We need a two-jaw pneumatic parallel gripper for a firm that rents out small pick-and-place machines. Their units move from site to site, get crashed, get greased late and are turned round by whoever is on shift. So one finger hitting something first mustn't wreck it, it must take fresh grease without coming apart, and a fitter must be able to strip it with hand tools and a small bench press. Plan on 1,000 a year and 5 million cycles between overhauls.

It carries 1.5 kg between flat fingers reaching up to 65 mm from the jaws' centre line. Count on a friction of 0.2 at the part and an arm accelerating at up to 30 m/s². Each jaw travels 8 mm at 80 mm/s, and both move together so the part stays centred. If the air fails while the arm is at rest, the part must stay put. Air is dry and filtered, 6.9 bar at most; it can sag to 5 bar, and the jaws must still open fully. Sites are indoors, 0 to 60 °C, with some dust. Keep it within 95 mm high, 55 mm wide, 90 mm along the jaw travel when open, and 600 g.

It has to fit their existing kit. The mounting pattern is 32 x 34 mm, with M4 threads on one diagonal and 4 mm dowel holes on the other. Hoses are M5. Fingers bolt to a flat pad 12 mm wide with two M4 screws, 10.5 mm apart, one above the other. Two flush 24 V cylinder switches slide into T-slots 6.5 mm wide behind a 5.1 mm mouth. We're a small machining shop with no moulds or casting dies, and one fitter builds these by hand.

## Design

## What the grip has to be

The worst pull on the part is 1.5 kg x (9.8 + 30) m/s² = 59.7 N. Two fingers at a friction of 0.2 need 59.7 / (2 x 0.2) = 149 N each, at 65 mm. With the air gone and the arm still, the part weighs 14.7 N, so each finger needs 37 N. Something other than air must supply that. The third case is a crash: one finger is blocked and takes the whole drive.

## One upright piston and a double wedge

Two pistons lying along the jaws would make a lower gripper. Each would need its own seals and closing spring, and a rack and pinion to keep the jaws together, so a knock on one finger would land on a tooth or two. I use one upright piston that pulls a wedge up and pushes it down between the jaws. The wedge has a wing on each side, sloping in opposite senses, and each wing runs in a groove in one jaw. Neither jaw can then move without the other.

The slope is 45 degrees, so 8 mm of piston gives 8 mm of jaw. At 30 degrees from the bore the wedge would multiply the force by 1.7, but it would need a 13.9 mm stroke. That adds 5.9 mm to both cylinder and guide, and the height goes from 85.5 to 97 mm, over the limit.

## Jaws that pass each other

A 65 mm finger tries to tip its jaw in the guide. If each jaw kept to its own half of the 44 mm housing, only 14 mm would remain guided when open. The wedge then pushes 4 mm above the jaws' centre line, so the tipping load at each end would be 226 N x 69 / 14 = 1,110 N. Instead each jaw has a leg that runs past the wedge and the other jaw's head. About 42 mm stays guided when open, and the end load falls to 370 N.

## Bore and springs

At a greased friction of 0.1, wings and pins pass on 77% of the thrust, the sideways couple in the channel leaves 96% of that, and the finger's tipping leaves 78%. Each jaw gets 0.29 of the thrust, after 30 N of seal drag. Holding the part without air therefore takes 37 / 0.29 + 30, or about 158 N of spring. I fit 182 N with the jaws closed, which rises to 259 N when open.

A 25 mm bore with these springs closes with 339 + 182 N, or 141 N a jaw, which is too little. It also opens with only 285 N against 289 N of spring and drag. A 32 mm bore gives 555 N closing and 501 N opening at 6.9 bar. Each jaw then closes with 203 N when shut and 226 N when wide open.

The inner spring has 21 mm of room when the gripper is open, the outer one 19.4 mm. A single spring of 22 mm outside diameter and the same rate would go solid at 22.5 mm in 2.6 mm wire; in 2.5 mm wire it fits, but reaches about 970 MPa. Two nested springs, of 2.2 and 1.7 mm wire, stay at or below about 905 MPa. Their fatigue life between about 640 MPa closed and that peak must still be worked out for the chosen wire.

## Keeping the wedge straight

The wings push the jaws about 7.4 mm either side of the centre, which twists the wedge. Two hardened 4 mm pins, 18.4 mm apart, take that twist, which a round rod couldn't. With one finger blocked, about 600 N acts on one wing. Each pin sees 300 N sideways and 240 N from twist, up to 420 N together, as the two aren't quite at right angles. Taken at mid-span, 420 x 19.5 / 4 over a section modulus of 6.3 mm³ gives about 325 MPa, and hardened 100Cr6 yields only above 1,000 MPa.

Pins and rod bush could fight over where the wedge sits. Its screw hole is therefore 4.5 mm for an M4 screw, and the wedge finds its place on the pins before it is clamped. In normal closing each wing presses on 20 mm² with about 500 N, or 25 MPa. The wedge is case-hardened 16MnCr5 and the jaws are hardened 420 stainless steel, both ground on their sliding faces.

## The guide

The housing is a milled 6061 channel, 24 mm wide, roofed by a separate 5 mm plate. An open channel can be cut and measured from above, and the plate passes the jaws' upward loads straight into the cylinder. Both are hard anodised. The jaws have 0.03 mm of play at each upright face and 0.06 mm in height, which is about 0.1 mm at a 65 mm fingertip.

Closing thrust and tipping together pull the housing off the body with at most 784 + 2 x 370 = 1,524 N, shared by four M3 screws. Tightened to 1.2 N m, each clamps with about 2,000 N. The head of an M4 screw would leave only 0.75 mm each side in the 8.5 mm wall.

## Cylinder, cap and air

The body is cut from a 6063 extrusion, because the profile brings the switch ridge and both T-slots with it. Boring, bush seat and cap seat follow in one chucking. A turned cap sits behind a DIN 472 ring, which holds 555 + 259 = 814 N. The rod is 303 stainless steel in a pressed bronze bush. Piston and cap are turned from 6061.

Both M5 ports are in the rear face and feed through 2 mm orifices. At 80 mm/s the piston draws 64 cm³/s, only 20 m/s through that hole, so the host's throttles set the speed. All seals are nitrile O-rings. The upper port opens into a 34 mm relief, so the piston seal never touches its edge during assembly.

Nitrile bumpers stop the piston at both ends. The lower one has a 3 mm gap that lets the opening air inside it. A magnet ring on the piston works the switches. The gripper itself carries no cable.

## Building and servicing it

The bush goes in first. With the body jaw end up, the dowels, rod seal and plate follow, the centring pins already pressed into the plate. The piston and rod go in from the other end. Wedge, jaws and housing stack onto the plate, and the wedge screw gets its final torque through the M5 grease port in the housing floor. Springs, cap and ring follow, with a fixture holding the cap down.

In service the four housing screws free the jaws without touching the springs. Opening the cap end releases 182 N, so the body carries a warning label.

## Check against the brief

One change needed before release, given below, is not yet in the model: it still has the 45 degree wedge, with the stroke, pins and springs that go with it.

- Payload at 30 m/s²: missed at worst, and to be tested. Against 149 N, each jaw gives 203 N at 6.9 bar and 159 N at 5 bar. At a mechanism friction of 0.15 these fall to 159 and 124 N, so late greasing and low air together could drop the part. Before release the wedge must steepen to 35 degrees from the bore, which at 0.15 gives 171 N here and 47 N without air. The longer stroke makes the gripper about 92 mm high, and the springs, the wedge, the jaws with their grooves, the pins, the rod, the housing and the body must be worked out again.
- Holding without air: 44 N a jaw against 37 N at a friction of 0.1, but 34 N at 0.15, a miss. To be tested; late greasing is the risk.
- Travel, and both jaws together: met, 8 mm each.
- Speed of 80 mm/s: to be tested with the host's throttles.
- Working at 6.9 bar: met; the hoop stress at the 3.5 mm wall is 0.69 x 17 / 3.5 = 3.4 MPa, and the 1.5 mm lip above the retaining ring sees about 814 / (π x 35.7 x 1.5) = 5 MPa in shear. 6063-T6 stands roughly 70 MPa in fatigue.
- Opening at 5 bar: 363 N against 289 N at full travel. From fully closed, air first reaches only the area outside the bumper's contact, until it creeps under the rubber. The lower bumper is therefore only 24 mm outside, which gives 486 mm² x 0.5 MPa = 243 N against 212 N; at 26 mm it would be about 205 N, too little. The cost is more pressure on the rubber, 737 N on 239 mm² or 3.1 MPa, where the wider one would see 2.3 MPa. To be tested.
- One finger hitting first: to be tested. The drive's own force puts about 325 MPa in the pins and 450 N on that fingertip; a knock from the arm can be harder. The 35 degree wedge raises the load on the blocked wing from 600 to about 830 N; with pins 3.4 mm longer, that makes about 530 MPa and 625 N.
- Size: met, 85.5 mm high, 46.5 mm wide and 79 mm long when open, against 95, 55 and 90 mm. The height of about 92 mm with the steeper wedge must be confirmed once that is drawn.
- Mass: estimated at 0.48 to 0.52 kg, and about 0.05 kg more with the taller jaws and body. That could reach 0.57 kg, too near 600 g to settle by estimate; it must be worked out from the new model before release, and weighed.
- Mounting pattern, M5 hoses, finger pads and T-slots: met, with M4 threads and 4 mm dowel holes at 32 x 34 mm, M5 ports, 12 mm pads with M4 threads 10.5 mm apart, and 6.5 mm slots behind 5.1 mm mouths. Switching through the wall: to be tested with the firm's switches.
- 0 to 60 °C: within the range of nitrile; to be tested.
- Dust and 5 million cycles: to be tested. The jaws have no wipers, so grease must carry dirt out. I would start with regreasing every 2 million cycles.
- Regreasing in place: met for the jaws, wedge and pins, through the floor port, with its plug out and the jaws open. The cylinder keeps its first grease until overhaul, which leaves this need open there: the life test must show that it lasts, or the cylinder needs a grease port too.
- Stripping: met with keys, ring pliers and a press to hold the cap.
- No moulds or casting dies: met. The profile and the heat and surface treatments come from outside.
- 1,000 a year: not shown. The machining hours and the one fitter's time for each gripper must be worked out.

The springs cost opening force. Only 61 N a jaw is left at full opening, so this is a poor gripper for holding parts from the inside.

design.py (build123d, millimetres) builds the pieces and their assembly, and ends with product, the parts list, where each made piece names the folder of its shop programs. Its other words: bodies: what moves as one, the first standing still; joins: how the copies of a body hold; joints: a tree, each at 0 in the pose drawn; flexible: thin and springy; stops: copies that meet at the end of a range; loops: pins that close a linkage; springs: their two ends; order: each copy with the way it comes from, and how far; show: about six seconds of the product at work; along: threaded on before the wire is fixed; yearly: how many are made in a year; spec: the ratings, loads, sizes and flows of such a product; drives: what moves each axis; tools: tool points with their payload.

FILE: design.py
"""Two-jaw pneumatic parallel gripper: 32 mm bore, double wedge, spring-assisted closing.

Air above the piston, helped by two springs, pushes the wedge down and draws both jaws in.
Air below the piston opens them."""
from math import atan, cos, pi, radians, sin, sqrt, tan

from build123d import *


# Outside
WIDTH, DEPTH = 41, 44
BODY_H, HOUSING_H = 53.5, 32
CORNER_R = 0.5
EDGE = 0.3  # broken edges and small lead-ins
LEAD = 0.5  # lead-ins of threads and seats
RIDGE_X, RIDGE_R = 26, 20  # switch ridge: crest, flank radius

# Two T-slots for standard flush cylinder switches
SLOT_Y, SLOT_W, SLOT_MOUTH, SLOT_DEPTH, SLOT_LIP, SLOT_R = 4.7, 6.5, 5.1, 4.8, 1.1, 0.3

# ISO metric coarse threads: pitch by diameter
PITCH = {3: 0.5, 4: 0.7, 5: 0.8}

# Mounting face: two M4 threads and two 4 H7 dowel holes on opposite diagonals
MOUNT_X, MOUNT_Y, MOUNT_M, MOUNT_DOWEL_D = 16, 17, 4, 4
MOUNT_THREAD, MOUNT_DRILL, MOUNT_DOWEL_DEPTH = 8, 10.5, 6  # depths
MOUNT_DOWEL_LEAD = 0.2

# Cylinder
RATED_BAR = 6.9  # 100 psi
BORE = 32
STROKE = 8  # of the piston and of each jaw
FLOOR = 11
SEAL_RAMP, SEAL_RAMP_ANGLE = 0.5, 20  # lead-in for the piston seal and the cap seal
RELIEF_D, RELIEF_Z0, RELIEF_Z1 = 34, 30, 43  # the piston seal passes the closing port free in this relief
FLOOR_POCKET_X, FLOOR_POCKET_W, FLOOR_POCKET_L, FLOOR_POCKET_DEPTH = 14.5, 8, 25, 7.5  # lighten the floor

# Retaining ring to DIN 472, 34 x 1.5; its groove has the standard's sizes, but lies nearer to the face
SEAT_D, RING_D, RING_T, RING_GROOVE_W, RING_DEPTH = 34, 35.7, 1.5, 1.6, 1.5
RING_BACK, RING_TAPER, RING_LUG, RING_EYE_D, RING_EYE_R = 3.3, 0.7, 4.8, 2.5, 15.4
RING_GAP_ANGLE, RING_LUG_ANGLE, RING_TURN = 18, 19, 7

# M5 air ports in the rear face, with flat seats for sealing washers
PORT_M, PORT_X, PORT_THREAD, PORT_DRILL = 5, 11.5, 5, 6.5
ORIFICE_D, ORIFICE_DEPTH = 2, 12.5
OPEN_PORT_Z, CLOSE_PORT_Z = FLOOR + 1.2, 38.5

# Nitrile O-rings (bore, cord) and their grooves (diameter, width)
PISTON_SEAL, PISTON_GROOVE_D, PISTON_GROOVE_W = (26, 3), 26.9, 4
ROD_SEAL, ROD_GLAND_D, ROD_GLAND_W = (10, 2.5), 14.2, 3.2
CAP_SEAL, CAP_GROOVE_D, CAP_GROOVE_W = (28, 2), 28.8, 2.65
JOINT_SEAL, JOINT_GROOVE_D, JOINT_GROOVE_W = (10, 1.5), 12.4, 2

# Rod bush
ROD_BORE, BUSH_SEAT_D, BUSH_L, BUSH_PRESS = 10, 16, 6, 0.04

# Guide housing and guide plate
CHANNEL_W, CHANNEL_H, CHANNEL_Z = 24, 19.5, 7.5
FOOT_CHAMFER = 1
HARD_COAT = 0.04  # hard anodising; half of it builds up on each face
CHANNEL_LEAD = 0.4  # gathers the jaws as the housing goes on
REBATE_W, PLATE_PLAY = 25, 0.15
PLATE_W, PLATE_T = REBATE_W - 2 * PLATE_PLAY, HOUSING_H - CHANNEL_Z - CHANNEL_H
PILOT_D, PILOT_H, PLATE_HOLE_D = ROD_GLAND_D - 0.2, FLOOR - BUSH_L - ROD_GLAND_W, 10.4
WALL_HOLE_D, WALL_HOLE_PITCH, WALL_HOLE_COUNT, WALL_HOLE_DEPTH = 5, 6.2, 4, 28  # lighten the walls
GREASE_M, GREASE_PLUG_L = 5, 6  # port for an M5 grease nipple in the middle of the floor

# Four screws hold the housing to the body
BOLT_M, BOLT_L, BOLT_X, BOLT_Y = 3, 16, (WIDTH + CHANNEL_W) / 4, 16  # in the middle of the walls
BOLT_HOLE_D, BOLT_CBORE_D, BOLT_CBORE_DEPTH, BOLT_THREAD, BOLT_DRILL = 3.4, 6, 21.5, 7, 8.5

# Two dowels locate the guide plate on the body, and two screws hold it
DOWEL_D, DOWEL_L, DOWEL_X, DOWEL_Y, DOWEL_DEPTH = 3, 10, 4.5, 11.5, 6
PIN_PRESS, PIN_SLIP = 0.02, 0.03  # reamers under and over size
REAM_STOCK, REAM_RUNOUT = 0.2, 0.6  # the drilled hole is so much narrower and deeper
PLATE_SCREW_L, PLATE_SCREW_Y, PLATE_CBORE_DEPTH = 8, 16, 3.3

# Two centring pins, pressed into the plate, guide the wedge and locate the housing, which carries their other ends
PIN_D, PIN_L, PIN_X, PIN_Y, PIN_SEAT_DEPTH = 4, 28, 1.8, 9, 4
PIN_PLAY = 0.05  # in the wedge

# Jaws: the head carries the finger pad, the leg runs past the wedge and the other jaw's head
PLAY, HEIGHT_PLAY = 0.03, 0.06  # at each upright sliding face, and in all under the plate, after anodising
PAD_W, PAD_Y, SHOULDER_Y = 12, 31.5, 29
FINGER_M, FINGER_PITCH = 4, 10.5
FINGER_THREAD, FINGER_DRILL = 8, 10.5  # depths
# The head's nose reaches in beside the wedge, and still laps the other leg by 6.6 when the jaws are open
HEAD_Y, NOSE_CHAMFER, NOSE_CLEAR, RECESS_R, RECESS_Y, ROOT_R = 6.4, 2, 0.5, 4.1, 9.4, 0.5
TAIL_RAMP, TAIL_RAMP_L = 0.25, 1  # under the tail, where it runs onto the channel's floor
GREASE_POCKET_Y, GREASE_POCKET_L, GREASE_POCKET_W, GREASE_POCKET_DEPTH = 4, 34, 12, 1.2  # in the leg's back
GREASE_HOLE_Y, GREASE_HOLE_Z, GREASE_HOLE_D = 15.5, -1.5, 7  # feeds that pocket and the face between the jaws
JAW_H = CHANNEL_H - HARD_COAT - HEIGHT_PLAY
PAD_X, LEG_IN, LEG_OUT = (PAD_W - PLAY) / 2, (PAD_W + PLAY) / 2, (CHANNEL_W - HARD_COAT) / 2 - PLAY

# Double wedge and the jaws' grooves
WEDGE_ANGLE, GROOVE_W, GROOVE_DEPTH, GROOVE_LAND = 45, 6, 3, 0.5
CORE_L, WEDGE_H, WEDGE_LIFT, LUG_R, LUG_FILLET = 11.2, 9.5, 1, 3.6, 2.6
WING_W, WING_X = GROOVE_W - 0.04, PAD_W / 2 + GROOVE_DEPTH - 0.2
# The screw's hole is wide enough for the wedge to find its place on the pins before it is clamped to the rod
WEDGE_SCREW_M, WEDGE_SCREW_L, WEDGE_HOLE_D, WEDGE_CBORE_D, WEDGE_CBORE_DEPTH = 4, 12, 4.5, 7.6, 4.3

# Piston rod
ROD_D, ROD_L, ROD_RAMP = ROD_BORE - 0.07, 30, 1.2  # the bush closes by 0.025 when it is pressed in
PISTON_SCREW_M, PISTON_SCREW_L, ROD_THREAD, ROD_DRILL = 5, 10, 8.5, 11

# Piston, magnet and bumpers
PISTON_D, PISTON_H, LAND = BORE - 0.3, 14, 2
PISTON_WEB, PISTON_HOLE_D, JOINT_GROOVE_Z = 3, 5.5, -0.3
MAGNET_ID, MAGNET_OD, MAGNET_H, MAGNET_SLIT = 25, 31, 4, 0.5
LOWER_SPIGOT_D, UPPER_SPIGOT_D, SPIGOT_H = 16, 25, 1.3
LOWER_BUMPER, UPPER_BUMPER, BUMPER_T = (LOWER_SPIGOT_D, 24), (UPPER_SPIGOT_D, 31), 2  # bore and outside; centred by the spigots, and bonded
BUMPER_GAP = 3  # lets the opening air inside the lower bumper

# End cap
CAP_D, CAP_RIM, CAP_FLOAT, CAP_ROOF = SEAT_D - 0.2, 1.5, 0.2, 2.5
CAP_PLUG_D, CAP_PLUG, CAP_LEAD, CAP_GROOVE_DEPTH = BORE - 0.1, 7.5, 1, 6.3  # the seal lies in the bore, so it passes the ring's groove free
SKIRT_D, AIR_HOLE_D, AIR_HOLE_DEPTH = 31, 3, 10.5

# Two nested springs, 9.6 N/mm together, 182 N closed and 259 N open
OUTER_SPRING = {"wire": 2.2, "outer": 22, "active_coils": 5}
INNER_SPRING = {"wire": 1.7, "outer": 16.6, "active_coils": 7.5}
SPRING_PRELOAD, SHEAR_MODULUS = 19, 81500  # free length less fitted length; of the wire
OUTER_POCKET_D, INNER_POCKET_D, POCKET_STEP = 22.6, 17, 0.8

# Ratings: friction of the greased slides, drag of the two running seals, longest finger
FRICTION, SEAL_DRAG_N, FINGER_L = 0.1, 30, 65

# Self-adhesive labels: width, height, corner radius
LABEL_T = 0.1
NAMEPLATE, NAMEPLATE_Z = (38, 24, 1.5), 45.2
WARNING_LABEL, WARNING_LABEL_Z = (19.5, 8, 0.5), 70.8

# Heights in the closed gripper
TOP_Z = HOUSING_H + BODY_H
JAW_Z = CHANNEL_Z + CHANNEL_H / 2
PLATE_Z = HOUSING_H - PLATE_T
WEDGE_Z = CHANNEL_Z + WEDGE_LIFT + WEDGE_H / 2
ROD_Z = WEDGE_Z + WEDGE_H / 2
FLOOR_Z = HOUSING_H + FLOOR
PISTON_Z = FLOOR_Z + BUMPER_T
CAP_Z = TOP_Z - RING_DEPTH - RING_T
INNER_SPRING_Z = ROD_Z + ROD_L + PISTON_WEB
OUTER_SPRING_Z = INNER_SPRING_Z + POCKET_STEP

# Sizes that follow from those above
RIDGE_Y = DEPTH / 2 - sqrt(RIDGE_R**2 - (RIDGE_R - RIDGE_X + WIDTH / 2) ** 2)  # where crest and flank meet
SEAT_DEPTH = RING_DEPTH + RING_T + CAP_RIM + CAP_FLOAT
SEAL_RAMP_L = SEAL_RAMP / tan(radians(SEAL_RAMP_ANGLE))
RELIEF_RAMP_L = (RELIEF_D - BORE) / 2 / tan(radians(SEAL_RAMP_ANGLE))
ROD_RAMP_R = ROD_RAMP * tan(radians(SEAL_RAMP_ANGLE))
ROD_SEAT_Z = ROD_Z + ROD_L - PISTON_Z
MAGNET_Z = 2 * LAND + PISTON_GROOVE_W
CAP_H = CAP_Z - (PISTON_Z + PISTON_H + BUMPER_T + STROKE)
INNER_SPRING_L = CAP_Z - CAP_ROOF - INNER_SPRING_Z
OUTER_SPRING_L = INNER_SPRING_L - 2 * POCKET_STEP
CORE_X, RECESS_X = PIN_X + LUG_R, LEG_IN - RECESS_R
GROOVE_X, GROOVE_Z = PAD_W / 2 + GROOVE_DEPTH, WEDGE_Z - JAW_Z
WING_MIDDLE = (PAD_W / 2 + WING_X) / 2
SLOPE_Y, SLOPE_Z = sin(radians(WEDGE_ANGLE)), cos(radians(WEDGE_ANGLE))
JAW_TRAVEL = STROKE * tan(radians(WEDGE_ANGLE))
CLOSING_N = round(RATED_BAR / 10 * pi / 4 * BORE**2)
OPENING_N = round(RATED_BAR / 10 * pi / 4 * (BORE**2 - ROD_BORE**2))
SPRING_RATE = sum(SHEAR_MODULUS * s["wire"] ** 4 / (8 * (s["outer"] - s["wire"]) ** 3 * s["active_coils"]) for s in (OUTER_SPRING, INNER_SPRING))
SPRING_N, SPRING_OPEN_N = (round(SPRING_RATE * (SPRING_PRELOAD + lift)) for lift in (0, STROKE))


def grip(thrust):
    """Each jaw's force at the longest finger, after the friction of seals, wings, pins and channel."""
    slope = tan(radians(WEDGE_ANGLE) + atan(FRICTION))
    along = (thrust - SEAL_DRAG_N) / 2 / (slope + FRICTION * WING_MIDDLE / PIN_Y)
    yaw = 2 * WING_MIDDLE / (DEPTH - STROKE)
    tilt = (FINGER_L + GROOVE_Z) / (DEPTH / 2)
    return round(along * (1 - FRICTION * yaw) / (1 + FRICTION * tilt))


# Closing, each jaw gives 203 N when shut and 226 N when wide open; opening, 61 N at least.
# The springs alone give 44 to 66 N, which keeps the payload at rest at a finger friction of 0.2.
GRIP_N, MOST_GRIP_N = grip(CLOSING_N + SPRING_N), grip(CLOSING_N + SPRING_OPEN_N)
SPREAD_N = grip(OPENING_N - SPRING_OPEN_N)

# Hole patterns and the places of the ports
MOUNT_THREADS = [(-MOUNT_X, -MOUNT_Y), (MOUNT_X, MOUNT_Y)]
MOUNT_DOWELS = [(-MOUNT_X, MOUNT_Y), (MOUNT_X, -MOUNT_Y)]
BOLTS = [(sx * BOLT_X, sy * BOLT_Y) for sx, sy in ((1, 1), (-1, 1), (-1, -1), (1, -1))]
DOWELS = [(DOWEL_X, DOWEL_Y), (-DOWEL_X, -DOWEL_Y)]
PINS = [(PIN_X, -PIN_Y), (-PIN_X, PIN_Y)]
WALL_HOLES = [(side * BOLT_X, (n - (WALL_HOLE_COUNT - 1) / 2) * WALL_HOLE_PITCH) for side in (1, -1) for n in range(WALL_HOLE_COUNT)]
PLATE_SCREWS = [(0, PLATE_SCREW_Y), (0, -PLATE_SCREW_Y)]
PORTS = [(PORT_X, DEPTH / 2, z) for z in (OPEN_PORT_Z, CLOSE_PORT_Z)]
FINGER_HOLES = [(0, -PAD_Y, side * FINGER_PITCH / 2) for side in (1, -1)]

UP = (Align.CENTER, Align.CENTER, Align.MIN)
DOWN = (Align.CENTER, Align.CENTER, Align.MAX)


def mouths(points, z=None, facing=(0, 0, 1)):
    """Places for holes in a face that looks along facing."""
    return Locations(*[Plane(p if z is None else (*p, z), z_dir=facing) for p in points])


def plain_hole(d, depth, lead=EDGE):
    """A hole with a 90 degree lead-in."""
    CounterSinkHole(d / 2, d / 2 + lead, depth, counter_sink_angle=90)


def reamed_hole(d, depth, lead=EDGE):
    """A blind reamed hole, with the drilled hole beyond it."""
    plain_hole(d, depth, lead)
    Cylinder((round(d) - REAM_STOCK) / 2, depth + REAM_RUNOUT, align=DOWN, mode=Mode.SUBTRACT)


def tapped_hole(m, thread, drill, lead=LEAD):
    """A blind coarse thread, plain at its major diameter, with the core hole beyond it."""
    plain_hole(m, thread, lead)
    Cylinder((m - PITCH[m]) / 2, drill, align=DOWN, mode=Mode.SUBTRACT)


def groove(inner_d, outer_d, z, width):
    """Cuts a ring of rectangular section about the z axis, from z upward."""
    with BuildSketch(Plane.XZ) as section:
        with Locations((inner_d / 2, z)):
            Rectangle((outer_d - inner_d) / 2, width, align=Align.MIN)
    revolve(section.sketch, Axis.Z, mode=Mode.SUBTRACT)


def groove_flank(side, reach):
    """One flank of the jaw's drive groove as (y, z), from beyond its blunt end to beyond the land that breaks its sharp lip."""
    def at(z):
        return (z - GROOVE_Z) * SLOPE_Y / SLOPE_Z - side * GROOVE_W / 2 / SLOPE_Z, z

    lip = at(side * (JAW_H / 2 - GROOVE_LAND))
    return [at(-side * (JAW_H / 2 + reach)), lip, (lip[0], side * (JAW_H / 2 + reach))]


def rims(part, *places):
    """The circular edges of a turned piece, each given by (diameter, z)."""
    circles = part.edges().filter_by(GeomType.CIRCLE)
    return [e for e in circles for d, z in places if abs(e.radius - d / 2) < 1e-4 and abs(e.arc_center.Z - z) < 1e-4]


def make_cylinder_body():
    with BuildPart() as body:
        # Extruded section with the switch ridge
        with BuildSketch() as section:
            with BuildLine():
                Polyline((WIDTH / 2, DEPTH / 2), (-WIDTH / 2, DEPTH / 2), (-WIDTH / 2, -DEPTH / 2), (WIDTH / 2, -DEPTH / 2))
                RadiusArc((WIDTH / 2, -DEPTH / 2), (RIDGE_X, -RIDGE_Y), -RIDGE_R)
                Line((RIDGE_X, -RIDGE_Y), (RIDGE_X, RIDGE_Y))
                RadiusArc((RIDGE_X, RIDGE_Y), (WIDTH / 2, DEPTH / 2), -RIDGE_R)
            make_face()
            fillet(section.vertices().group_by(Axis.X)[0], CORNER_R)
        extrude(amount=BODY_H)
        chamfer(body.edges().group_by(Axis.Z)[0] + body.edges().group_by(Axis.Z)[-1], EDGE)
        with BuildSketch() as slots:
            with Locations((RIDGE_X, -SLOT_Y), (RIDGE_X, SLOT_Y)):
                Rectangle(SLOT_DEPTH, SLOT_MOUTH, align=(Align.MAX, Align.CENTER))
                with Locations((-SLOT_LIP, 0)):
                    Rectangle(SLOT_DEPTH - SLOT_LIP, SLOT_W, align=(Align.MAX, Align.CENTER))
            with Locations((RIDGE_X, 0)):
                Rectangle(SLOT_DEPTH, DEPTH, align=(Align.MIN, Align.CENTER))
            fillet([v for v in slots.vertices() if abs(v.Y) < RIDGE_Y], SLOT_R)
        extrude(amount=BODY_H, mode=Mode.SUBTRACT)

        # Cap seat and ring groove
        with Locations((0, 0, BODY_H)):
            plain_hole(SEAT_D, SEAT_DEPTH)
        groove(BORE, RING_D, BODY_H - RING_DEPTH - RING_GROOVE_W, RING_GROOVE_W)

        # Bore, bush seat and rod gland
        with Locations((0, 0, BODY_H - SEAT_DEPTH)):
            CounterSinkHole(BORE / 2, BORE / 2 + SEAL_RAMP, BODY_H - SEAT_DEPTH - FLOOR, counter_sink_angle=2 * SEAL_RAMP_ANGLE)
        with BuildSketch(Plane.XZ):
            Polygon((BORE / 2, RELIEF_Z0), (RELIEF_D / 2, RELIEF_Z0 + RELIEF_RAMP_L),
                    (RELIEF_D / 2, RELIEF_Z1 - RELIEF_RAMP_L), (BORE / 2, RELIEF_Z1), align=None)
        revolve(axis=Axis.Z, mode=Mode.SUBTRACT)
        with Locations((0, 0, FLOOR)):
            plain_hole(BUSH_SEAT_D, BUSH_L)
        with mouths([(0, 0)], 0, (0, 0, -1)):
            plain_hole(ROD_GLAND_D, FLOOR)

        # Mounting face
        with mouths(MOUNT_THREADS, BODY_H):
            tapped_hole(MOUNT_M, MOUNT_THREAD, MOUNT_DRILL)
        with mouths(MOUNT_DOWELS, BODY_H):
            reamed_hole(MOUNT_DOWEL_D, MOUNT_DOWEL_DEPTH, MOUNT_DOWEL_LEAD)

        # Underside: housing screws, plate screws, dowels and pockets
        with mouths(BOLTS + PLATE_SCREWS, 0, (0, 0, -1)):
            tapped_hole(BOLT_M, BOLT_THREAD, BOLT_DRILL, EDGE)
        with mouths(DOWELS, 0, (0, 0, -1)):
            reamed_hole(DOWEL_D - PIN_PRESS, DOWEL_DEPTH)
        with BuildSketch():
            with GridLocations(2 * FLOOR_POCKET_X, 0, 2, 1):
                SlotOverall(FLOOR_POCKET_L, FLOOR_POCKET_W, rotation=90)
        extrude(amount=FLOOR_POCKET_DEPTH, mode=Mode.SUBTRACT)

        # Air ports
        with mouths(PORTS, facing=(0, 1, 0)):
            tapped_hole(PORT_M, PORT_THREAD, PORT_DRILL, EDGE)
            Cylinder(ORIFICE_D / 2, ORIFICE_DEPTH, align=DOWN, mode=Mode.SUBTRACT)
    return body.part


def make_guide_housing():
    rebate_z = PLATE_Z - PLATE_PLAY
    with BuildPart() as housing:
        with BuildSketch(Plane.XZ) as section:
            Rectangle(WIDTH, HOUSING_H, align=(Align.CENTER, Align.MIN))
            chamfer(section.vertices().group_by(Axis.Y)[0], FOOT_CHAMFER)
            with Locations((0, CHANNEL_Z)):
                Rectangle(CHANNEL_W, HOUSING_H, align=(Align.CENTER, Align.MIN), mode=Mode.SUBTRACT)
            with Locations((0, rebate_z)):
                Rectangle(REBATE_W, HOUSING_H, align=(Align.CENTER, Align.MIN), mode=Mode.SUBTRACT)
            chamfer([v for v in section.vertices().group_by(Axis.Y)[-1] if abs(v.X) < BOLT_X], EDGE)
            chamfer([section.vertices().sort_by_distance((side * CHANNEL_W / 2, rebate_z, 0))[0] for side in (1, -1)], CHANNEL_LEAD)
        extrude(amount=DEPTH / 2, both=True)
        with BuildSketch():
            RectangleRounded(WIDTH, DEPTH, CORNER_R)
        extrude(amount=HOUSING_H, mode=Mode.INTERSECT)

        # The jaws bear at the channel's ends, whose edges are broken
        for side in (1, -1):
            for spread in (0, EDGE):
                with BuildSketch(Plane.XZ.offset(side * (DEPTH / 2 - EDGE + spread))):
                    with Locations((0, CHANNEL_Z - spread)):
                        Rectangle(CHANNEL_W + 2 * spread, HOUSING_H, align=(Align.CENTER, Align.MIN))
            loft(mode=Mode.SUBTRACT)

        # Screws from the jaw end, seats of the centring pins, grease port and holes in the walls
        with mouths(BOLTS, 0, (0, 0, -1)):
            CounterBoreHole(BOLT_HOLE_D / 2, BOLT_CBORE_D / 2, BOLT_CBORE_DEPTH, HOUSING_H)
        with mouths(PINS, CHANNEL_Z):
            reamed_hole(PIN_D + PIN_SLIP, PIN_SEAT_DEPTH, LEAD)
        with mouths([(0, 0)], 0, (0, 0, -1)):
            plain_hole(GREASE_M, CHANNEL_Z, EDGE)
        with mouths(WALL_HOLES, HOUSING_H):
            Cylinder(WALL_HOLE_D / 2, WALL_HOLE_DEPTH, align=DOWN, mode=Mode.SUBTRACT)
    return housing.part


def make_guide_plate():
    with BuildPart() as plate:
        Box(PLATE_W, DEPTH, PLATE_T, align=UP)
        chamfer(plate.edges().filter_by(Axis.X).group_by(Axis.Z)[0], EDGE)
        # The pilot closes the rod gland
        with Locations((0, 0, PLATE_T)):
            Cylinder(PILOT_D / 2, PILOT_H, align=UP)
        chamfer(rims(plate, (PILOT_D, PLATE_T + PILOT_H)), EDGE)

        # Rod, screws, centring pins and dowels
        with mouths([(0, 0)], 0, (0, 0, -1)):
            plain_hole(PLATE_HOLE_D, PLATE_T + PILOT_H)
        with mouths(PLATE_SCREWS, 0, (0, 0, -1)):
            CounterBoreHole(BOLT_HOLE_D / 2, BOLT_CBORE_D / 2, PLATE_CBORE_DEPTH, PLATE_T)
        with mouths(PINS, 0, (0, 0, -1)):
            plain_hole(PIN_D - PIN_PRESS, PLATE_T)
        with mouths(DOWELS, PLATE_T):
            plain_hole(DOWEL_D + PIN_SLIP, PLATE_T)
    return plate.part


def make_jaw():
    h = JAW_H / 2
    with BuildPart() as jaw:
        with BuildSketch() as plan:
            Polygon((-PAD_X, -PAD_Y), (PAD_X, -PAD_Y), (PAD_X, -SHOULDER_Y), (LEG_OUT, -SHOULDER_Y),
                    (LEG_OUT, SHOULDER_Y), (LEG_IN, SHOULDER_Y), (LEG_IN, -HEAD_Y), (-PAD_X, -HEAD_Y), align=None)
            # Recess for the wedge's lug; what stays beside it is the nose
            with Locations((RECESS_X, -RECESS_Y)):
                Circle(RECESS_R, mode=Mode.SUBTRACT)
                Rectangle(2 * RECESS_R, RECESS_Y, align=(Align.CENTER, Align.MIN), mode=Mode.SUBTRACT)
            fillet(plan.vertices().sort_by_distance((PAD_X, -SHOULDER_Y, 0))[0], ROOT_R)
            chamfer(plan.vertices().sort_by_distance((RECESS_X - RECESS_R, -HEAD_Y, 0))[0], NOSE_CHAMFER)
        extrude(amount=h, both=True)
        long_edges = jaw.edges().filter_by(Axis.Y).group_by(Axis.X)
        chamfer(long_edges[0] + long_edges[-1], EDGE)

        # No edge that leads in sliding stays square: the tail's four, and the nose's
        with BuildSketch():
            with Locations((LEG_IN, SHOULDER_Y), (LEG_OUT, SHOULDER_Y), (-PAD_X, -HEAD_Y)):
                RegularPolygon(EDGE, 4)
        extrude(amount=h, both=True, mode=Mode.SUBTRACT)
        with BuildSketch(Plane.YZ):
            with Locations((SHOULDER_Y, h)):
                RegularPolygon(EDGE, 4)
            Polygon((SHOULDER_Y - TAIL_RAMP_L, -h), (SHOULDER_Y, -h), (SHOULDER_Y, TAIL_RAMP - h), align=None)
        extrude(amount=LEG_OUT, mode=Mode.SUBTRACT)

        # Drive groove in the leg's inner face, rising toward the tail; the nose gives way to its cutter
        with BuildSketch(Plane.YZ.offset(LEG_IN)):
            Polygon(*groove_flank(1, 1)[::-1], *groove_flank(-1, 1)[::-1], align=None)
        extrude(amount=GROOVE_X - LEG_IN, mode=Mode.SUBTRACT)
        floor = [e for e in jaw.edges() if all(abs(v.X - GROOVE_X) < 1e-4 for v in e.vertices())]
        fillet([e for e in floor if abs(e.center().Z) < h - 1e-4], ROOT_R)
        with BuildSketch(Plane((LEG_IN, 0, GROOVE_Z), x_dir=(1, 0, 0), z_dir=(0, SLOPE_Y, SLOPE_Z))):
            Rectangle(CHANNEL_W, GROOVE_W + 2 * NOSE_CLEAR, align=(Align.MAX, Align.CENTER))
        extrude(amount=-JAW_H, mode=Mode.SUBTRACT)

        # Grease pocket and its feed
        with BuildSketch(Plane.YZ.offset(LEG_OUT)):
            with Locations((GREASE_POCKET_Y, 0)):
                SlotOverall(GREASE_POCKET_L, GREASE_POCKET_W)
        extrude(amount=-GREASE_POCKET_DEPTH, mode=Mode.SUBTRACT)
        fillet(jaw.faces().filter_by(Plane.YZ).sort_by(Axis.X)[-2].edges(), ROOT_R)
        with mouths([(LEG_IN, GREASE_HOLE_Y, GREASE_HOLE_Z)], facing=(-1, 0, 0)):
            plain_hole(GREASE_HOLE_D, LEG_OUT - LEG_IN)

        with mouths(FINGER_HOLES, facing=(0, -1, 0)):
            tapped_hole(FINGER_M, FINGER_THREAD, FINGER_DRILL)
    return jaw.part


def make_wedge():
    """A core with two lugs that run on the centring pins, and two wings that slope in opposite senses"""
    with BuildPart() as wedge:
        with BuildSketch() as plan:
            Rectangle(2 * WING_X, CORE_L)
            for x, y in PINS:
                SlotCenterPoint((x, y / 2), (x, y), 2 * LUG_R)
            fillet([v for v in plan.vertices() if abs(abs(v.Y) - CORE_L / 2) < 1e-4 and abs(v.X) < WING_X - 1e-4], LUG_FILLET)
        extrude(amount=WEDGE_H / 2, both=True)

        # All but the wings is cut back, so that the core stands clear of the jaws' legs
        for side in (1, -1):
            with BuildSketch(Plane((side * CORE_X, 0, 0), x_dir=(side, 0, 0), z_dir=(0, side * SLOPE_Y, SLOPE_Z))) as waste:
                Rectangle(WING_X, 3 * CORE_L, align=(Align.MIN, Align.CENTER))
                Rectangle(WING_X - CORE_X, WING_W, align=(Align.MIN, Align.CENTER), mode=Mode.SUBTRACT)
                chamfer(waste.vertices().group_by(Axis.X)[1], LEAD)
                fillet([v for v in waste.vertices().group_by(Axis.X)[0] if abs(v.Y) < WING_W], ROOT_R)
            extrude(amount=2 * CORE_L, both=True, mode=Mode.SUBTRACT)

        with mouths(PINS, WEDGE_H / 2):
            plain_hole(PIN_D + PIN_PLAY, WEDGE_H)
        with mouths([(0, 0)], -WEDGE_H / 2, (0, 0, -1)):
            CounterBoreHole(WEDGE_HOLE_D / 2, WEDGE_CBORE_D / 2, WEDGE_CBORE_DEPTH, WEDGE_H)
    return wedge.part


def make_piston_rod():
    """Origin on the end that the wedge is clamped to; each end has a ramp for the seal that it passes"""
    r = ROD_D / 2
    with BuildPart() as rod:
        with BuildSketch(Plane.XZ):
            Polygon((0, 0), (r - ROD_RAMP_R, 0), (r, ROD_RAMP), (r, ROD_L - ROD_RAMP), (r - ROD_RAMP_R, ROD_L), (0, ROD_L), align=None)
        revolve(axis=Axis.Z)
        with mouths([(0, 0)], 0, (0, 0, -1)):
            tapped_hole(WEDGE_SCREW_M, ROD_THREAD, ROD_DRILL, EDGE)
        with Locations((0, 0, ROD_L)):
            tapped_hole(PISTON_SCREW_M, ROD_THREAD, ROD_DRILL, EDGE)
    return rod.part


def make_piston():
    """Origin on the lower face"""
    top = PISTON_H + SPIGOT_H
    with BuildPart() as piston:
        Cylinder(PISTON_D / 2, PISTON_H, align=UP)
        # A spigot on each face carries a bumper
        Cylinder(LOWER_SPIGOT_D / 2, SPIGOT_H, align=DOWN)
        Cylinder(UPPER_SPIGOT_D / 2, top, align=UP)
        chamfer(rims(piston, (PISTON_D, 0), (PISTON_D, PISTON_H), (LOWER_SPIGOT_D, -SPIGOT_H), (UPPER_SPIGOT_D, top)), EDGE)
        groove(PISTON_GROOVE_D, BORE, LAND, PISTON_GROOVE_W)
        groove(MAGNET_ID, BORE, MAGNET_Z, MAGNET_H)

        # Seat for the rod, with its O-ring groove
        with mouths([(0, 0)], -SPIGOT_H, (0, 0, -1)):
            plain_hole(ROD_BORE, SPIGOT_H + ROD_SEAT_Z)
        groove(PISTON_HOLE_D, JOINT_GROOVE_D, JOINT_GROOVE_Z, JOINT_GROOVE_W)

        # Stepped spring pocket and screw hole
        with Locations((0, 0, top)):
            plain_hole(OUTER_POCKET_D, PISTON_Z + top - OUTER_SPRING_Z)
            CounterBoreHole(PISTON_HOLE_D / 2, INNER_POCKET_D / 2, PISTON_Z + top - INNER_SPRING_Z, top)
    return piston.part


def make_end_cap():
    """Origin on the top face, which the springs hold against the retaining ring."""
    with BuildPart() as cap:
        Cylinder(CAP_D / 2, CAP_RIM, align=DOWN)
        # The plug carries the seal, and the skirt stops the piston when the jaws are open
        Cylinder(CAP_PLUG_D / 2, CAP_PLUG, align=DOWN)
        Cylinder(SKIRT_D / 2, CAP_H, align=DOWN)
        with Locations((0, 0, -CAP_PLUG)):
            Cone(SKIRT_D / 2, CAP_PLUG_D / 2, CAP_LEAD, align=DOWN)
        chamfer(rims(cap, (CAP_D, 0), (SKIRT_D, -CAP_H)), EDGE)
        groove(CAP_GROOVE_D, SEAT_D, -CAP_GROOVE_DEPTH, CAP_GROOVE_W)

        # Stepped spring pocket and the air holes into it
        with mouths([(0, 0)], -CAP_H, (0, 0, -1)):
            plain_hole(OUTER_POCKET_D, CAP_H - CAP_ROOF - POCKET_STEP)
            Cylinder(INNER_POCKET_D / 2, CAP_H - CAP_ROOF, align=DOWN, mode=Mode.SUBTRACT)
        with mouths([(0, 0)], -AIR_HOLE_DEPTH, (0, 1, 0)):
            Hole(AIR_HOLE_D / 2)
    return cap.part


def ring(inner_d, outer_d, height):
    with BuildPart() as part:
        with BuildSketch():
            Circle(outer_d / 2)
            Circle(inner_d / 2, mode=Mode.SUBTRACT)
        extrude(amount=height)
    return part.part


def make_rod_bush():
    """Plain bearing of the rod, pressed into the cylinder floor"""
    outer_d = BUSH_SEAT_D + BUSH_PRESS
    with BuildPart() as bush:
        add(ring(ROD_BORE, outer_d, BUSH_L))
        chamfer(bush.edges().filter_by(GeomType.CIRCLE), EDGE)
    return bush.part


def make_outer_spring():
    return ring(OUTER_SPRING["outer"] - 2 * OUTER_SPRING["wire"], OUTER_SPRING["outer"], OUTER_SPRING_L)


def make_inner_spring():
    return ring(INNER_SPRING["outer"] - 2 * INNER_SPRING["wire"], INNER_SPRING["outer"], INNER_SPRING_L)


def make_lower_bumper():
    with BuildPart() as bumper:
        add(ring(*LOWER_BUMPER, BUMPER_T))
        Box(BORE, BUMPER_GAP, BUMPER_T, align=(Align.MIN, Align.CENTER, Align.MIN), mode=Mode.SUBTRACT)
    return bumper.part


def make_upper_bumper():
    return ring(*UPPER_BUMPER, BUMPER_T)


def label(width, height, radius):
    with BuildPart() as part:
        with BuildSketch():
            RectangleRounded(width, height, radius)
        extrude(amount=LABEL_T)
    return part.part


def make_nameplate():
    return label(*NAMEPLATE)


def make_warning_label():
    return label(*WARNING_LABEL)


# Bought parts


def make_retaining_ring():
    """DIN 472 ring as it sits in its groove, with the gap toward +x."""
    outer_r, lug_r = RING_D / 2, RING_D / 2 - RING_LUG

    def polar(r, angle):
        return r * cos(radians(angle)), r * sin(radians(angle))

    def sector(angle):
        return (0, 0), polar(RING_D, -angle), polar(RING_D, angle)

    with BuildPart() as clip:
        with BuildSketch():
            Circle(outer_r)
            Polygon(*sector(RING_GAP_ANGLE + RING_LUG_ANGLE), align=None, mode=Mode.INTERSECT)
            Circle(lug_r, mode=Mode.SUBTRACT)
        extrude(amount=RING_T)
        with BuildSketch():
            Circle(outer_r)
            with Locations((RING_TAPER, 0)):
                Circle(outer_r - RING_BACK + RING_TAPER, mode=Mode.SUBTRACT)
        extrude(amount=RING_T)
        with BuildSketch():
            Polygon(*sector(RING_GAP_ANGLE), align=None)
            with Locations(*[polar(RING_EYE_R, side * (RING_GAP_ANGLE + RING_LUG_ANGLE / 2)) for side in (1, -1)]):
                Circle(RING_EYE_D / 2)
        extrude(amount=RING_T, mode=Mode.SUBTRACT)
    return clip.part


def make_magnet_ring():
    """Slit, so that it opens over the piston's land"""
    with BuildPart() as magnet:
        add(ring(MAGNET_ID, MAGNET_OD, MAGNET_H))
        Box(MAGNET_OD, MAGNET_SLIT, MAGNET_H, align=(Align.MAX, Align.CENTER, Align.MIN), mode=Mode.SUBTRACT)
    return magnet.part


def make_o_ring(bore, cord):
    with BuildPart() as seal:
        Torus((bore + cord) / 2, cord / 2)
    return seal.part


def make_dowel(d, length):
    with BuildPart() as pin:
        Cylinder(d / 2, length, align=UP)
        chamfer(pin.edges().filter_by(GeomType.CIRCLE), d / 10)
    return pin.part


def make_cap_screw(m, length):
    """ISO 4762."""
    head_d, key = {3: (5.5, 2.5), 4: (7, 3), 5: (8.5, 4)}[m]
    with BuildPart() as screw:
        Cylinder(head_d / 2, m, align=UP)
        Cylinder(m / 2, length, align=DOWN)
        chamfer(rims(screw, (head_d, m), (m, -length)), m / 10)
        with BuildSketch(Plane.XY.offset(m)):
            RegularPolygon(key / 2, 6, major_radius=False)
        extrude(amount=-0.55 * m, mode=Mode.SUBTRACT)
    return screw.part


def make_grease_plug():
    """ISO 4026."""
    m, key, key_depth = GREASE_M, 2.5, 2.3
    with BuildPart() as plug:
        Cylinder(m / 2, GREASE_PLUG_L, align=DOWN)
        chamfer(rims(plug, (m, -GREASE_PLUG_L)), LEAD)
        with BuildSketch():
            RegularPolygon(key / 2, 6, major_radius=False)
        extrude(amount=-key_depth, mode=Mode.SUBTRACT)
    return plug.part


if __name__ == "__main__":
    jaw = make_jaw()
    housing_screw = make_cap_screw(BOLT_M, BOLT_L)
    plate_screw = make_cap_screw(BOLT_M, PLATE_SCREW_L)
    pin = make_dowel(PIN_D, PIN_L)
    dowel = make_dowel(DOWEL_D, DOWEL_L)
    FLIP, FRONT = (180, 0, 0), (90, 0, 0)

    assembly = Compound(children=[
        Location((0, 0, HOUSING_H)) * make_cylinder_body(),  # Cylinder body-1
        Location((0, 0, 0)) * make_guide_housing(),  # Guide housing-1
        Location((0, 0, PLATE_Z)) * make_guide_plate(),  # Guide plate-1
        Location((0, 0, JAW_Z)) * jaw,  # Jaw-1
        Location((0, 0, JAW_Z), (0, 0, 180)) * jaw,  # Jaw-2
        Location((0, 0, WEDGE_Z)) * make_wedge(),  # Wedge-1
        Location((0, 0, ROD_Z)) * make_piston_rod(),  # Piston rod-1
        Location((0, 0, PISTON_Z)) * make_piston(),  # Piston-1
        Location((0, 0, CAP_Z)) * make_end_cap(),  # End cap-1
        Location((0, 0, FLOOR_Z - BUSH_L)) * make_rod_bush(),  # Rod bush-1
        Location((0, 0, OUTER_SPRING_Z)) * make_outer_spring(),  # Outer spring-1
        Location((0, 0, INNER_SPRING_Z)) * make_inner_spring(),  # Inner spring-1
        Location((0, 0, FLOOR_Z)) * make_lower_bumper(),  # Lower bumper-1
        Location((0, 0, PISTON_Z + PISTON_H)) * make_upper_bumper(),  # Upper bumper-1
        Location((0, -DEPTH / 2, NAMEPLATE_Z), FRONT) * make_nameplate(),  # Nameplate-1
        Location((0, -DEPTH / 2, WARNING_LABEL_Z), FRONT) * make_warning_label(),  # Warning label-1
        Location((0, 0, CAP_Z), (0, 0, RING_TURN)) * make_retaining_ring(),  # Retaining ring-1
        Location((0, 0, PISTON_Z + MAGNET_Z)) * make_magnet_ring(),  # Magnet ring-1
        Location((0, 0, PISTON_Z + LAND + PISTON_GROOVE_W / 2)) * make_o_ring(*PISTON_SEAL),  # Piston seal-1
        Location((0, 0, FLOOR_Z - BUSH_L - ROD_GLAND_W / 2)) * make_o_ring(*ROD_SEAL),  # Rod seal-1
        Location((0, 0, CAP_Z - CAP_GROOVE_DEPTH + CAP_GROOVE_W / 2)) * make_o_ring(*CAP_SEAL),  # Cap seal-1
        Location((0, 0, PISTON_Z + JOINT_GROOVE_Z + JOINT_GROOVE_W / 2)) * make_o_ring(*JOINT_SEAL),  # Joint seal-1
        Location((0, 0, INNER_SPRING_Z)) * make_cap_screw(PISTON_SCREW_M, PISTON_SCREW_L),  # Piston screw-1
        Location((0, 0, ROD_Z - WEDGE_H + WEDGE_CBORE_DEPTH), FLIP) * make_cap_screw(WEDGE_SCREW_M, WEDGE_SCREW_L),  # Wedge screw-1
        Location((0, 0, EDGE), FLIP) * make_grease_plug(),  # Grease plug-1
        *[Location((x, y, HOUSING_H - PIN_L)) * pin for x, y in PINS],  # Centring pin
        *[Location((x, y, HOUSING_H + DOWEL_DEPTH - DOWEL_L)) * dowel for x, y in DOWELS],  # Dowel
        *[Location((x, y, BOLT_CBORE_DEPTH), FLIP) * housing_screw for x, y in BOLTS],  # Housing screw
        *[Location((x, y, PLATE_Z + PLATE_CBORE_DEPTH), FLIP) * plate_screw for x, y in PLATE_SCREWS],  # Plate screw
    ])


def copies(name, count):
    return [f"{name}-{n + 1}" for n in range(count)]


def o_ring(size):
    return {"bought": "ORING {}x{}".format(*size), "material": "rubber NBR"}


ABOVE, BELOW = [0, 0, 1], [0, 0, -1]

product = {
    "name": "Pneumatic parallel gripper, 32 mm bore, spring assisted",
    "yearly": 1000,
    "pieces": {
        "Cylinder body": {"folder": "cylinder_body", "material": "aluminium 6063-T6", "finish": "anodised aluminium"},
        "Guide housing": {"folder": "guide_housing", "material": "aluminium 6061-T6", "finish": "black anodised"},
        "Guide plate": {"folder": "guide_plate", "material": "aluminium 6061-T6", "finish": "black anodised"},
        "Jaw": {"folder": "jaw", "material": "stainless steel 420", "finish": "stainless steel"},
        "Wedge": {"folder": "wedge", "material": "case-hardening steel 16MnCr5", "finish": "steel"},
        "Piston rod": {"folder": "piston_rod", "material": "stainless steel 303", "finish": "stainless steel"},
        "Piston": {"folder": "piston", "material": "aluminium 6061-T6", "finish": "aluminium"},
        "End cap": {"folder": "end_cap", "material": "aluminium 6061-T6", "finish": "dark grey anodised aluminium"},
        "Rod bush": {"folder": "rod_bush", "material": "phosphor bronze", "finish": "bronze"},
        "Outer spring": {"folder": "outer_spring", "material": "spring steel", "finish": "zinc steel"},
        "Inner spring": {"folder": "inner_spring", "material": "spring steel", "finish": "zinc steel"},
        "Lower bumper": {"folder": "lower_bumper", "material": "rubber NBR", "finish": "black rubber"},
        "Upper bumper": {"folder": "upper_bumper", "material": "rubber NBR", "finish": "black rubber"},
        "Nameplate": {"folder": "nameplate", "material": "PET", "finish": "#eeeef4 plastic"},
        "Warning label": {"folder": "warning_label", "material": "PET", "finish": "#cdf01e plastic"},
        "Retaining ring": {"bought": f"internal retaining ring (circlip) DIN 472 {SEAT_D}x{RING_T}", "material": "spring steel", "finish": "blackened steel", "flexible": True},
        "Magnet ring": {"bought": f"nitrile-bonded ferrite split magnet ring {MAGNET_OD}x{MAGNET_ID}x{MAGNET_H}", "material": "rubber NBR", "finish": "#4a3c34 plastic", "grams": 3.8},
        "Piston seal": o_ring(PISTON_SEAL),
        "Rod seal": o_ring(ROD_SEAL),
        "Cap seal": o_ring(CAP_SEAL),
        "Joint seal": o_ring(JOINT_SEAL),
        "Centring pin": {"bought": f"hardened dowel pin ISO 8734 {PIN_D} m6 x {PIN_L}", "material": "bearing steel 100Cr6", "finish": "steel"},
        "Dowel": {"bought": f"ISO2338 {DOWEL_D}x{DOWEL_L}"},
        "Piston screw": {"bought": f"ISO4762 M{PISTON_SCREW_M}x{PISTON_SCREW_L}", "finish": "blackened steel"},
        "Housing screw": {"bought": f"ISO4762 M{BOLT_M}x{BOLT_L}", "finish": "blackened steel"},
        "Plate screw": {"bought": f"ISO4762 M{BOLT_M}x{PLATE_SCREW_L}", "finish": "blackened steel"},
        "Wedge screw": {"bought": f"ISO4762 M{WEDGE_SCREW_M}x{WEDGE_SCREW_L}", "finish": "blackened steel"},
        "Grease plug": {"bought": f"ISO4026 M{GREASE_M}x{GREASE_PLUG_L}", "finish": "blackened steel"},
    },
    "bodies": {
        "frame": ["Cylinder body-1", "Guide housing-1", "Guide plate-1"],
        "piston": ["Piston-1", "Piston rod-1", "Wedge-1", "Piston screw-1", "Wedge screw-1", "Piston seal-1", "Joint seal-1",
                   "Magnet ring-1", "Lower bumper-1", "Upper bumper-1"],
        "front jaw": ["Jaw-1"],
        "rear jaw": ["Jaw-2"],
    },
    "joins": [
        ["Rod bush-1", "Cylinder body-1", "press"],
        *[[name, "Cylinder body-1", "press"] for name in copies("Dowel", 2)],
        *[[name, "Guide plate-1", "press"] for name in copies("Centring pin", 2)],
        # The O-ring is stretched into its groove
        ["Piston seal-1", "Piston-1", "press"],
        ["Lower bumper-1", "Piston-1", "glue"],
        ["Upper bumper-1", "Piston-1", "glue"],
        ["Nameplate-1", "Cylinder body-1", "glue"],
        ["Warning label-1", "Cylinder body-1", "glue"],
    ],
    "joints": [
        {"name": "stroke", "type": "slide", "on": "frame", "moves": "piston", "at": [0, 0, FLOOR_Z], "axis": ABOVE, "range": [0, STROKE]},
        {"name": "front slide", "type": "slide", "on": "frame", "moves": "front jaw", "at": [0, 0, JAW_Z], "axis": [0, -1, 0], "range": [0, JAW_TRAVEL]},
        {"name": "rear slide", "type": "slide", "on": "frame", "moves": "rear jaw", "at": [0, 0, JAW_Z], "axis": [0, 1, 0], "range": [0, JAW_TRAVEL]},
    ],
    "loops": [
        {"between": [name, "piston"], "type": "slot", "at": [side * WING_MIDDLE, 0, WEDGE_Z], "axis": [1, 0, 0], "along": [0, side * SLOPE_Y, SLOPE_Z]}
        for name, side in (("front jaw", 1), ("rear jaw", -1))
    ],
    "stops": [
        {"joint": "stroke", "at": 0, "between": ["Lower bumper-1", "Cylinder body-1"]},
        {"joint": "stroke", "at": STROKE, "between": ["Upper bumper-1", "End cap-1"]},
    ],
    "springs": [
        {"copy": "Outer spring-1", "from": ["piston", [0, 0, OUTER_SPRING_Z]], "to": ["frame", [0, 0, OUTER_SPRING_Z + OUTER_SPRING_L]]},
        {"copy": "Inner spring-1", "from": ["piston", [0, 0, INNER_SPRING_Z]], "to": ["frame", [0, 0, INNER_SPRING_Z + INNER_SPRING_L]]},
    ],
    # There is no electric rail, board or cable. The magnet works the user's 24 V switches in the two T-slots.
    # Rated is the air's opening force and peak its closing force, both without the springs
    "drives": [{"joint": "stroke", "by": ["Cylinder body-1", "Piston-1"], "rated": OPENING_N, "peak": CLOSING_N, "speed": 80, "brake": False}],
    "tools": [{"on": "Jaw-1", "at": [0, -PAD_Y, JAW_Z], "payload_kg": 1.5}],
    # Lubricant: NLGI 2 grease with PTFE, fit for nitrile. It goes on the seals, bore, bush, rod and springs (1 g) and on the pins,
    # wings, grooves, jaw faces and channel, with the jaws' pockets filled (2 g). The air needs no oil.
    # Every 2 million cycles, 1 g is pressed in through the grease port with the jaws open.
    "order": [
        {"put": ["Cylinder body-1"]},
        {"put": ["Rod bush-1"], "from": ABOVE, "travel": 55},
        # From here to the grease plug the body stands with its jaw end up
        {"put": copies("Dowel", 2), "from": BELOW, "travel": 12},
        {"put": ["Rod seal-1"], "from": BELOW, "travel": 12},
        {"group": "plate set", "steps": [
            {"put": ["Guide plate-1"]},
            {"put": copies("Centring pin", 2), "from": BELOW, "travel": 10},
        ]},
        {"put": ["@plate set"], "from": BELOW, "travel": 12},
        {"put": copies("Plate screw", 2), "from": BELOW, "travel": 35},
        {"group": "piston set", "steps": [
            {"put": ["Piston-1"]},
            {"put": ["Joint seal-1"], "from": BELOW, "travel": 10},
            {"put": ["Piston seal-1"], "from": BELOW, "travel": 12},
            {"put": ["Magnet ring-1"], "from": ABOVE, "travel": 12},
            {"put": ["Lower bumper-1"], "from": BELOW, "travel": 6},
            {"put": ["Upper bumper-1"], "from": ABOVE, "travel": 6},
            {"put": ["Piston rod-1"], "from": BELOW, "travel": 10},
            {"put": ["Piston screw-1"], "from": ABOVE, "travel": 22},
        ]},
        {"put": ["@piston set"], "from": ABOVE, "travel": 72},
        {"put": ["Wedge-1"], "from": BELOW, "travel": 18},
        {"put": ["Wedge screw-1"], "from": BELOW, "travel": 25},
        # Each jaw slides down its wing onto the plate, where it lies by its weight, with its recess round the wedge's lug
        {"put": ["Jaw-1"], "from": [0, -SLOPE_Y, -SLOPE_Z], "travel": 36},
        {"put": ["Jaw-2"], "from": [0, SLOPE_Y, -SLOPE_Z], "travel": 36},
        {"put": ["Guide housing-1"], "from": BELOW, "travel": 32},
        {"put": copies("Housing screw", 4), "from": BELOW, "travel": 42},
        # The wedge screw gets its torque last, through the grease port, against a key in the piston screw
        {"put": ["Grease plug-1"], "from": BELOW, "travel": 10},
        {"put": ["Inner spring-1"], "from": ABOVE, "travel": 40},
        {"put": ["Outer spring-1"], "from": ABOVE, "travel": 40},
        {"group": "cap set", "steps": [
            {"put": ["End cap-1"]},
            {"put": ["Cap seal-1"], "from": BELOW, "travel": 14},
        ]},
        # A fixture holds the cap down against the springs until the ring is seated
        {"put": ["@cap set"], "from": ABOVE, "travel": 30},
        {"put": ["Retaining ring-1"], "from": ABOVE, "travel": 8},
        {"put": ["Nameplate-1", "Warning label-1"], "from": [0, -1, 0], "travel": 15},
    ],
    "show": [
        {"move": {"stroke": STROKE}, "seconds": 1.5},
        {"move": {"stroke": 0}, "seconds": 1.5},
        {"move": {"stroke": STROKE}, "seconds": 0.7},
        {"move": {"stroke": 0}, "seconds": 0.7},
        {"move": {"stroke": STROKE}, "seconds": 0.7},
        {"move": {"stroke": 0}, "seconds": 0.7},
    ],
    "spec": {
        "size": [WIDTH / 2 + RIDGE_X, 2 * PAD_Y, TOP_Z],
        "grams": 480,
        "mates": [["Cylinder body-1", f"M{PORT_M}"], ["Cylinder body-1", f"M{MOUNT_M}"], ["Jaw-1", f"M{FINGER_M}"], ["Jaw-2", f"M{FINGER_M}"]],
        "work": [
            {"drive": "stroke", "by": "fluid", "out": "front slide", "travel": JAW_TRAVEL, "newtons": 2 * GRIP_N, "rated": CLOSING_N},  # closing, with the springs
            {"drive": "stroke", "by": "fluid", "out": "front slide", "travel": JAW_TRAVEL, "newtons": 2 * SPREAD_N, "rated": OPENING_N},  # opening, against them
        ],
        "loads": [
            {"in": "Cylinder body-1", "bar": RATED_BAR},
            {"on": "Jaw-1", "newtons": MOST_GRIP_N, "way": [0, -1, 0], "at": [0, -PAD_Y, JAW_Z - FINGER_L]},
            {"on": "Jaw-2", "newtons": MOST_GRIP_N, "way": [0, 1, 0], "at": [0, PAD_Y, JAW_Z - FINGER_L]},
        ],
        # Each port feeds one chamber; the piston seal keeps the two apart
        "flows": [
            {"of": "air", "bar": RATED_BAR, "in": [PORT_X, DEPTH / 2 - 2, HOUSING_H + z], "out": [0, y, HOUSING_H + z], "bore": ORIFICE_D}
            for y, z in ((-(BORE + LOWER_BUMPER[1]) / 4, OPEN_PORT_Z), (0, CLOSE_PORT_Z))
        ],
    },
}
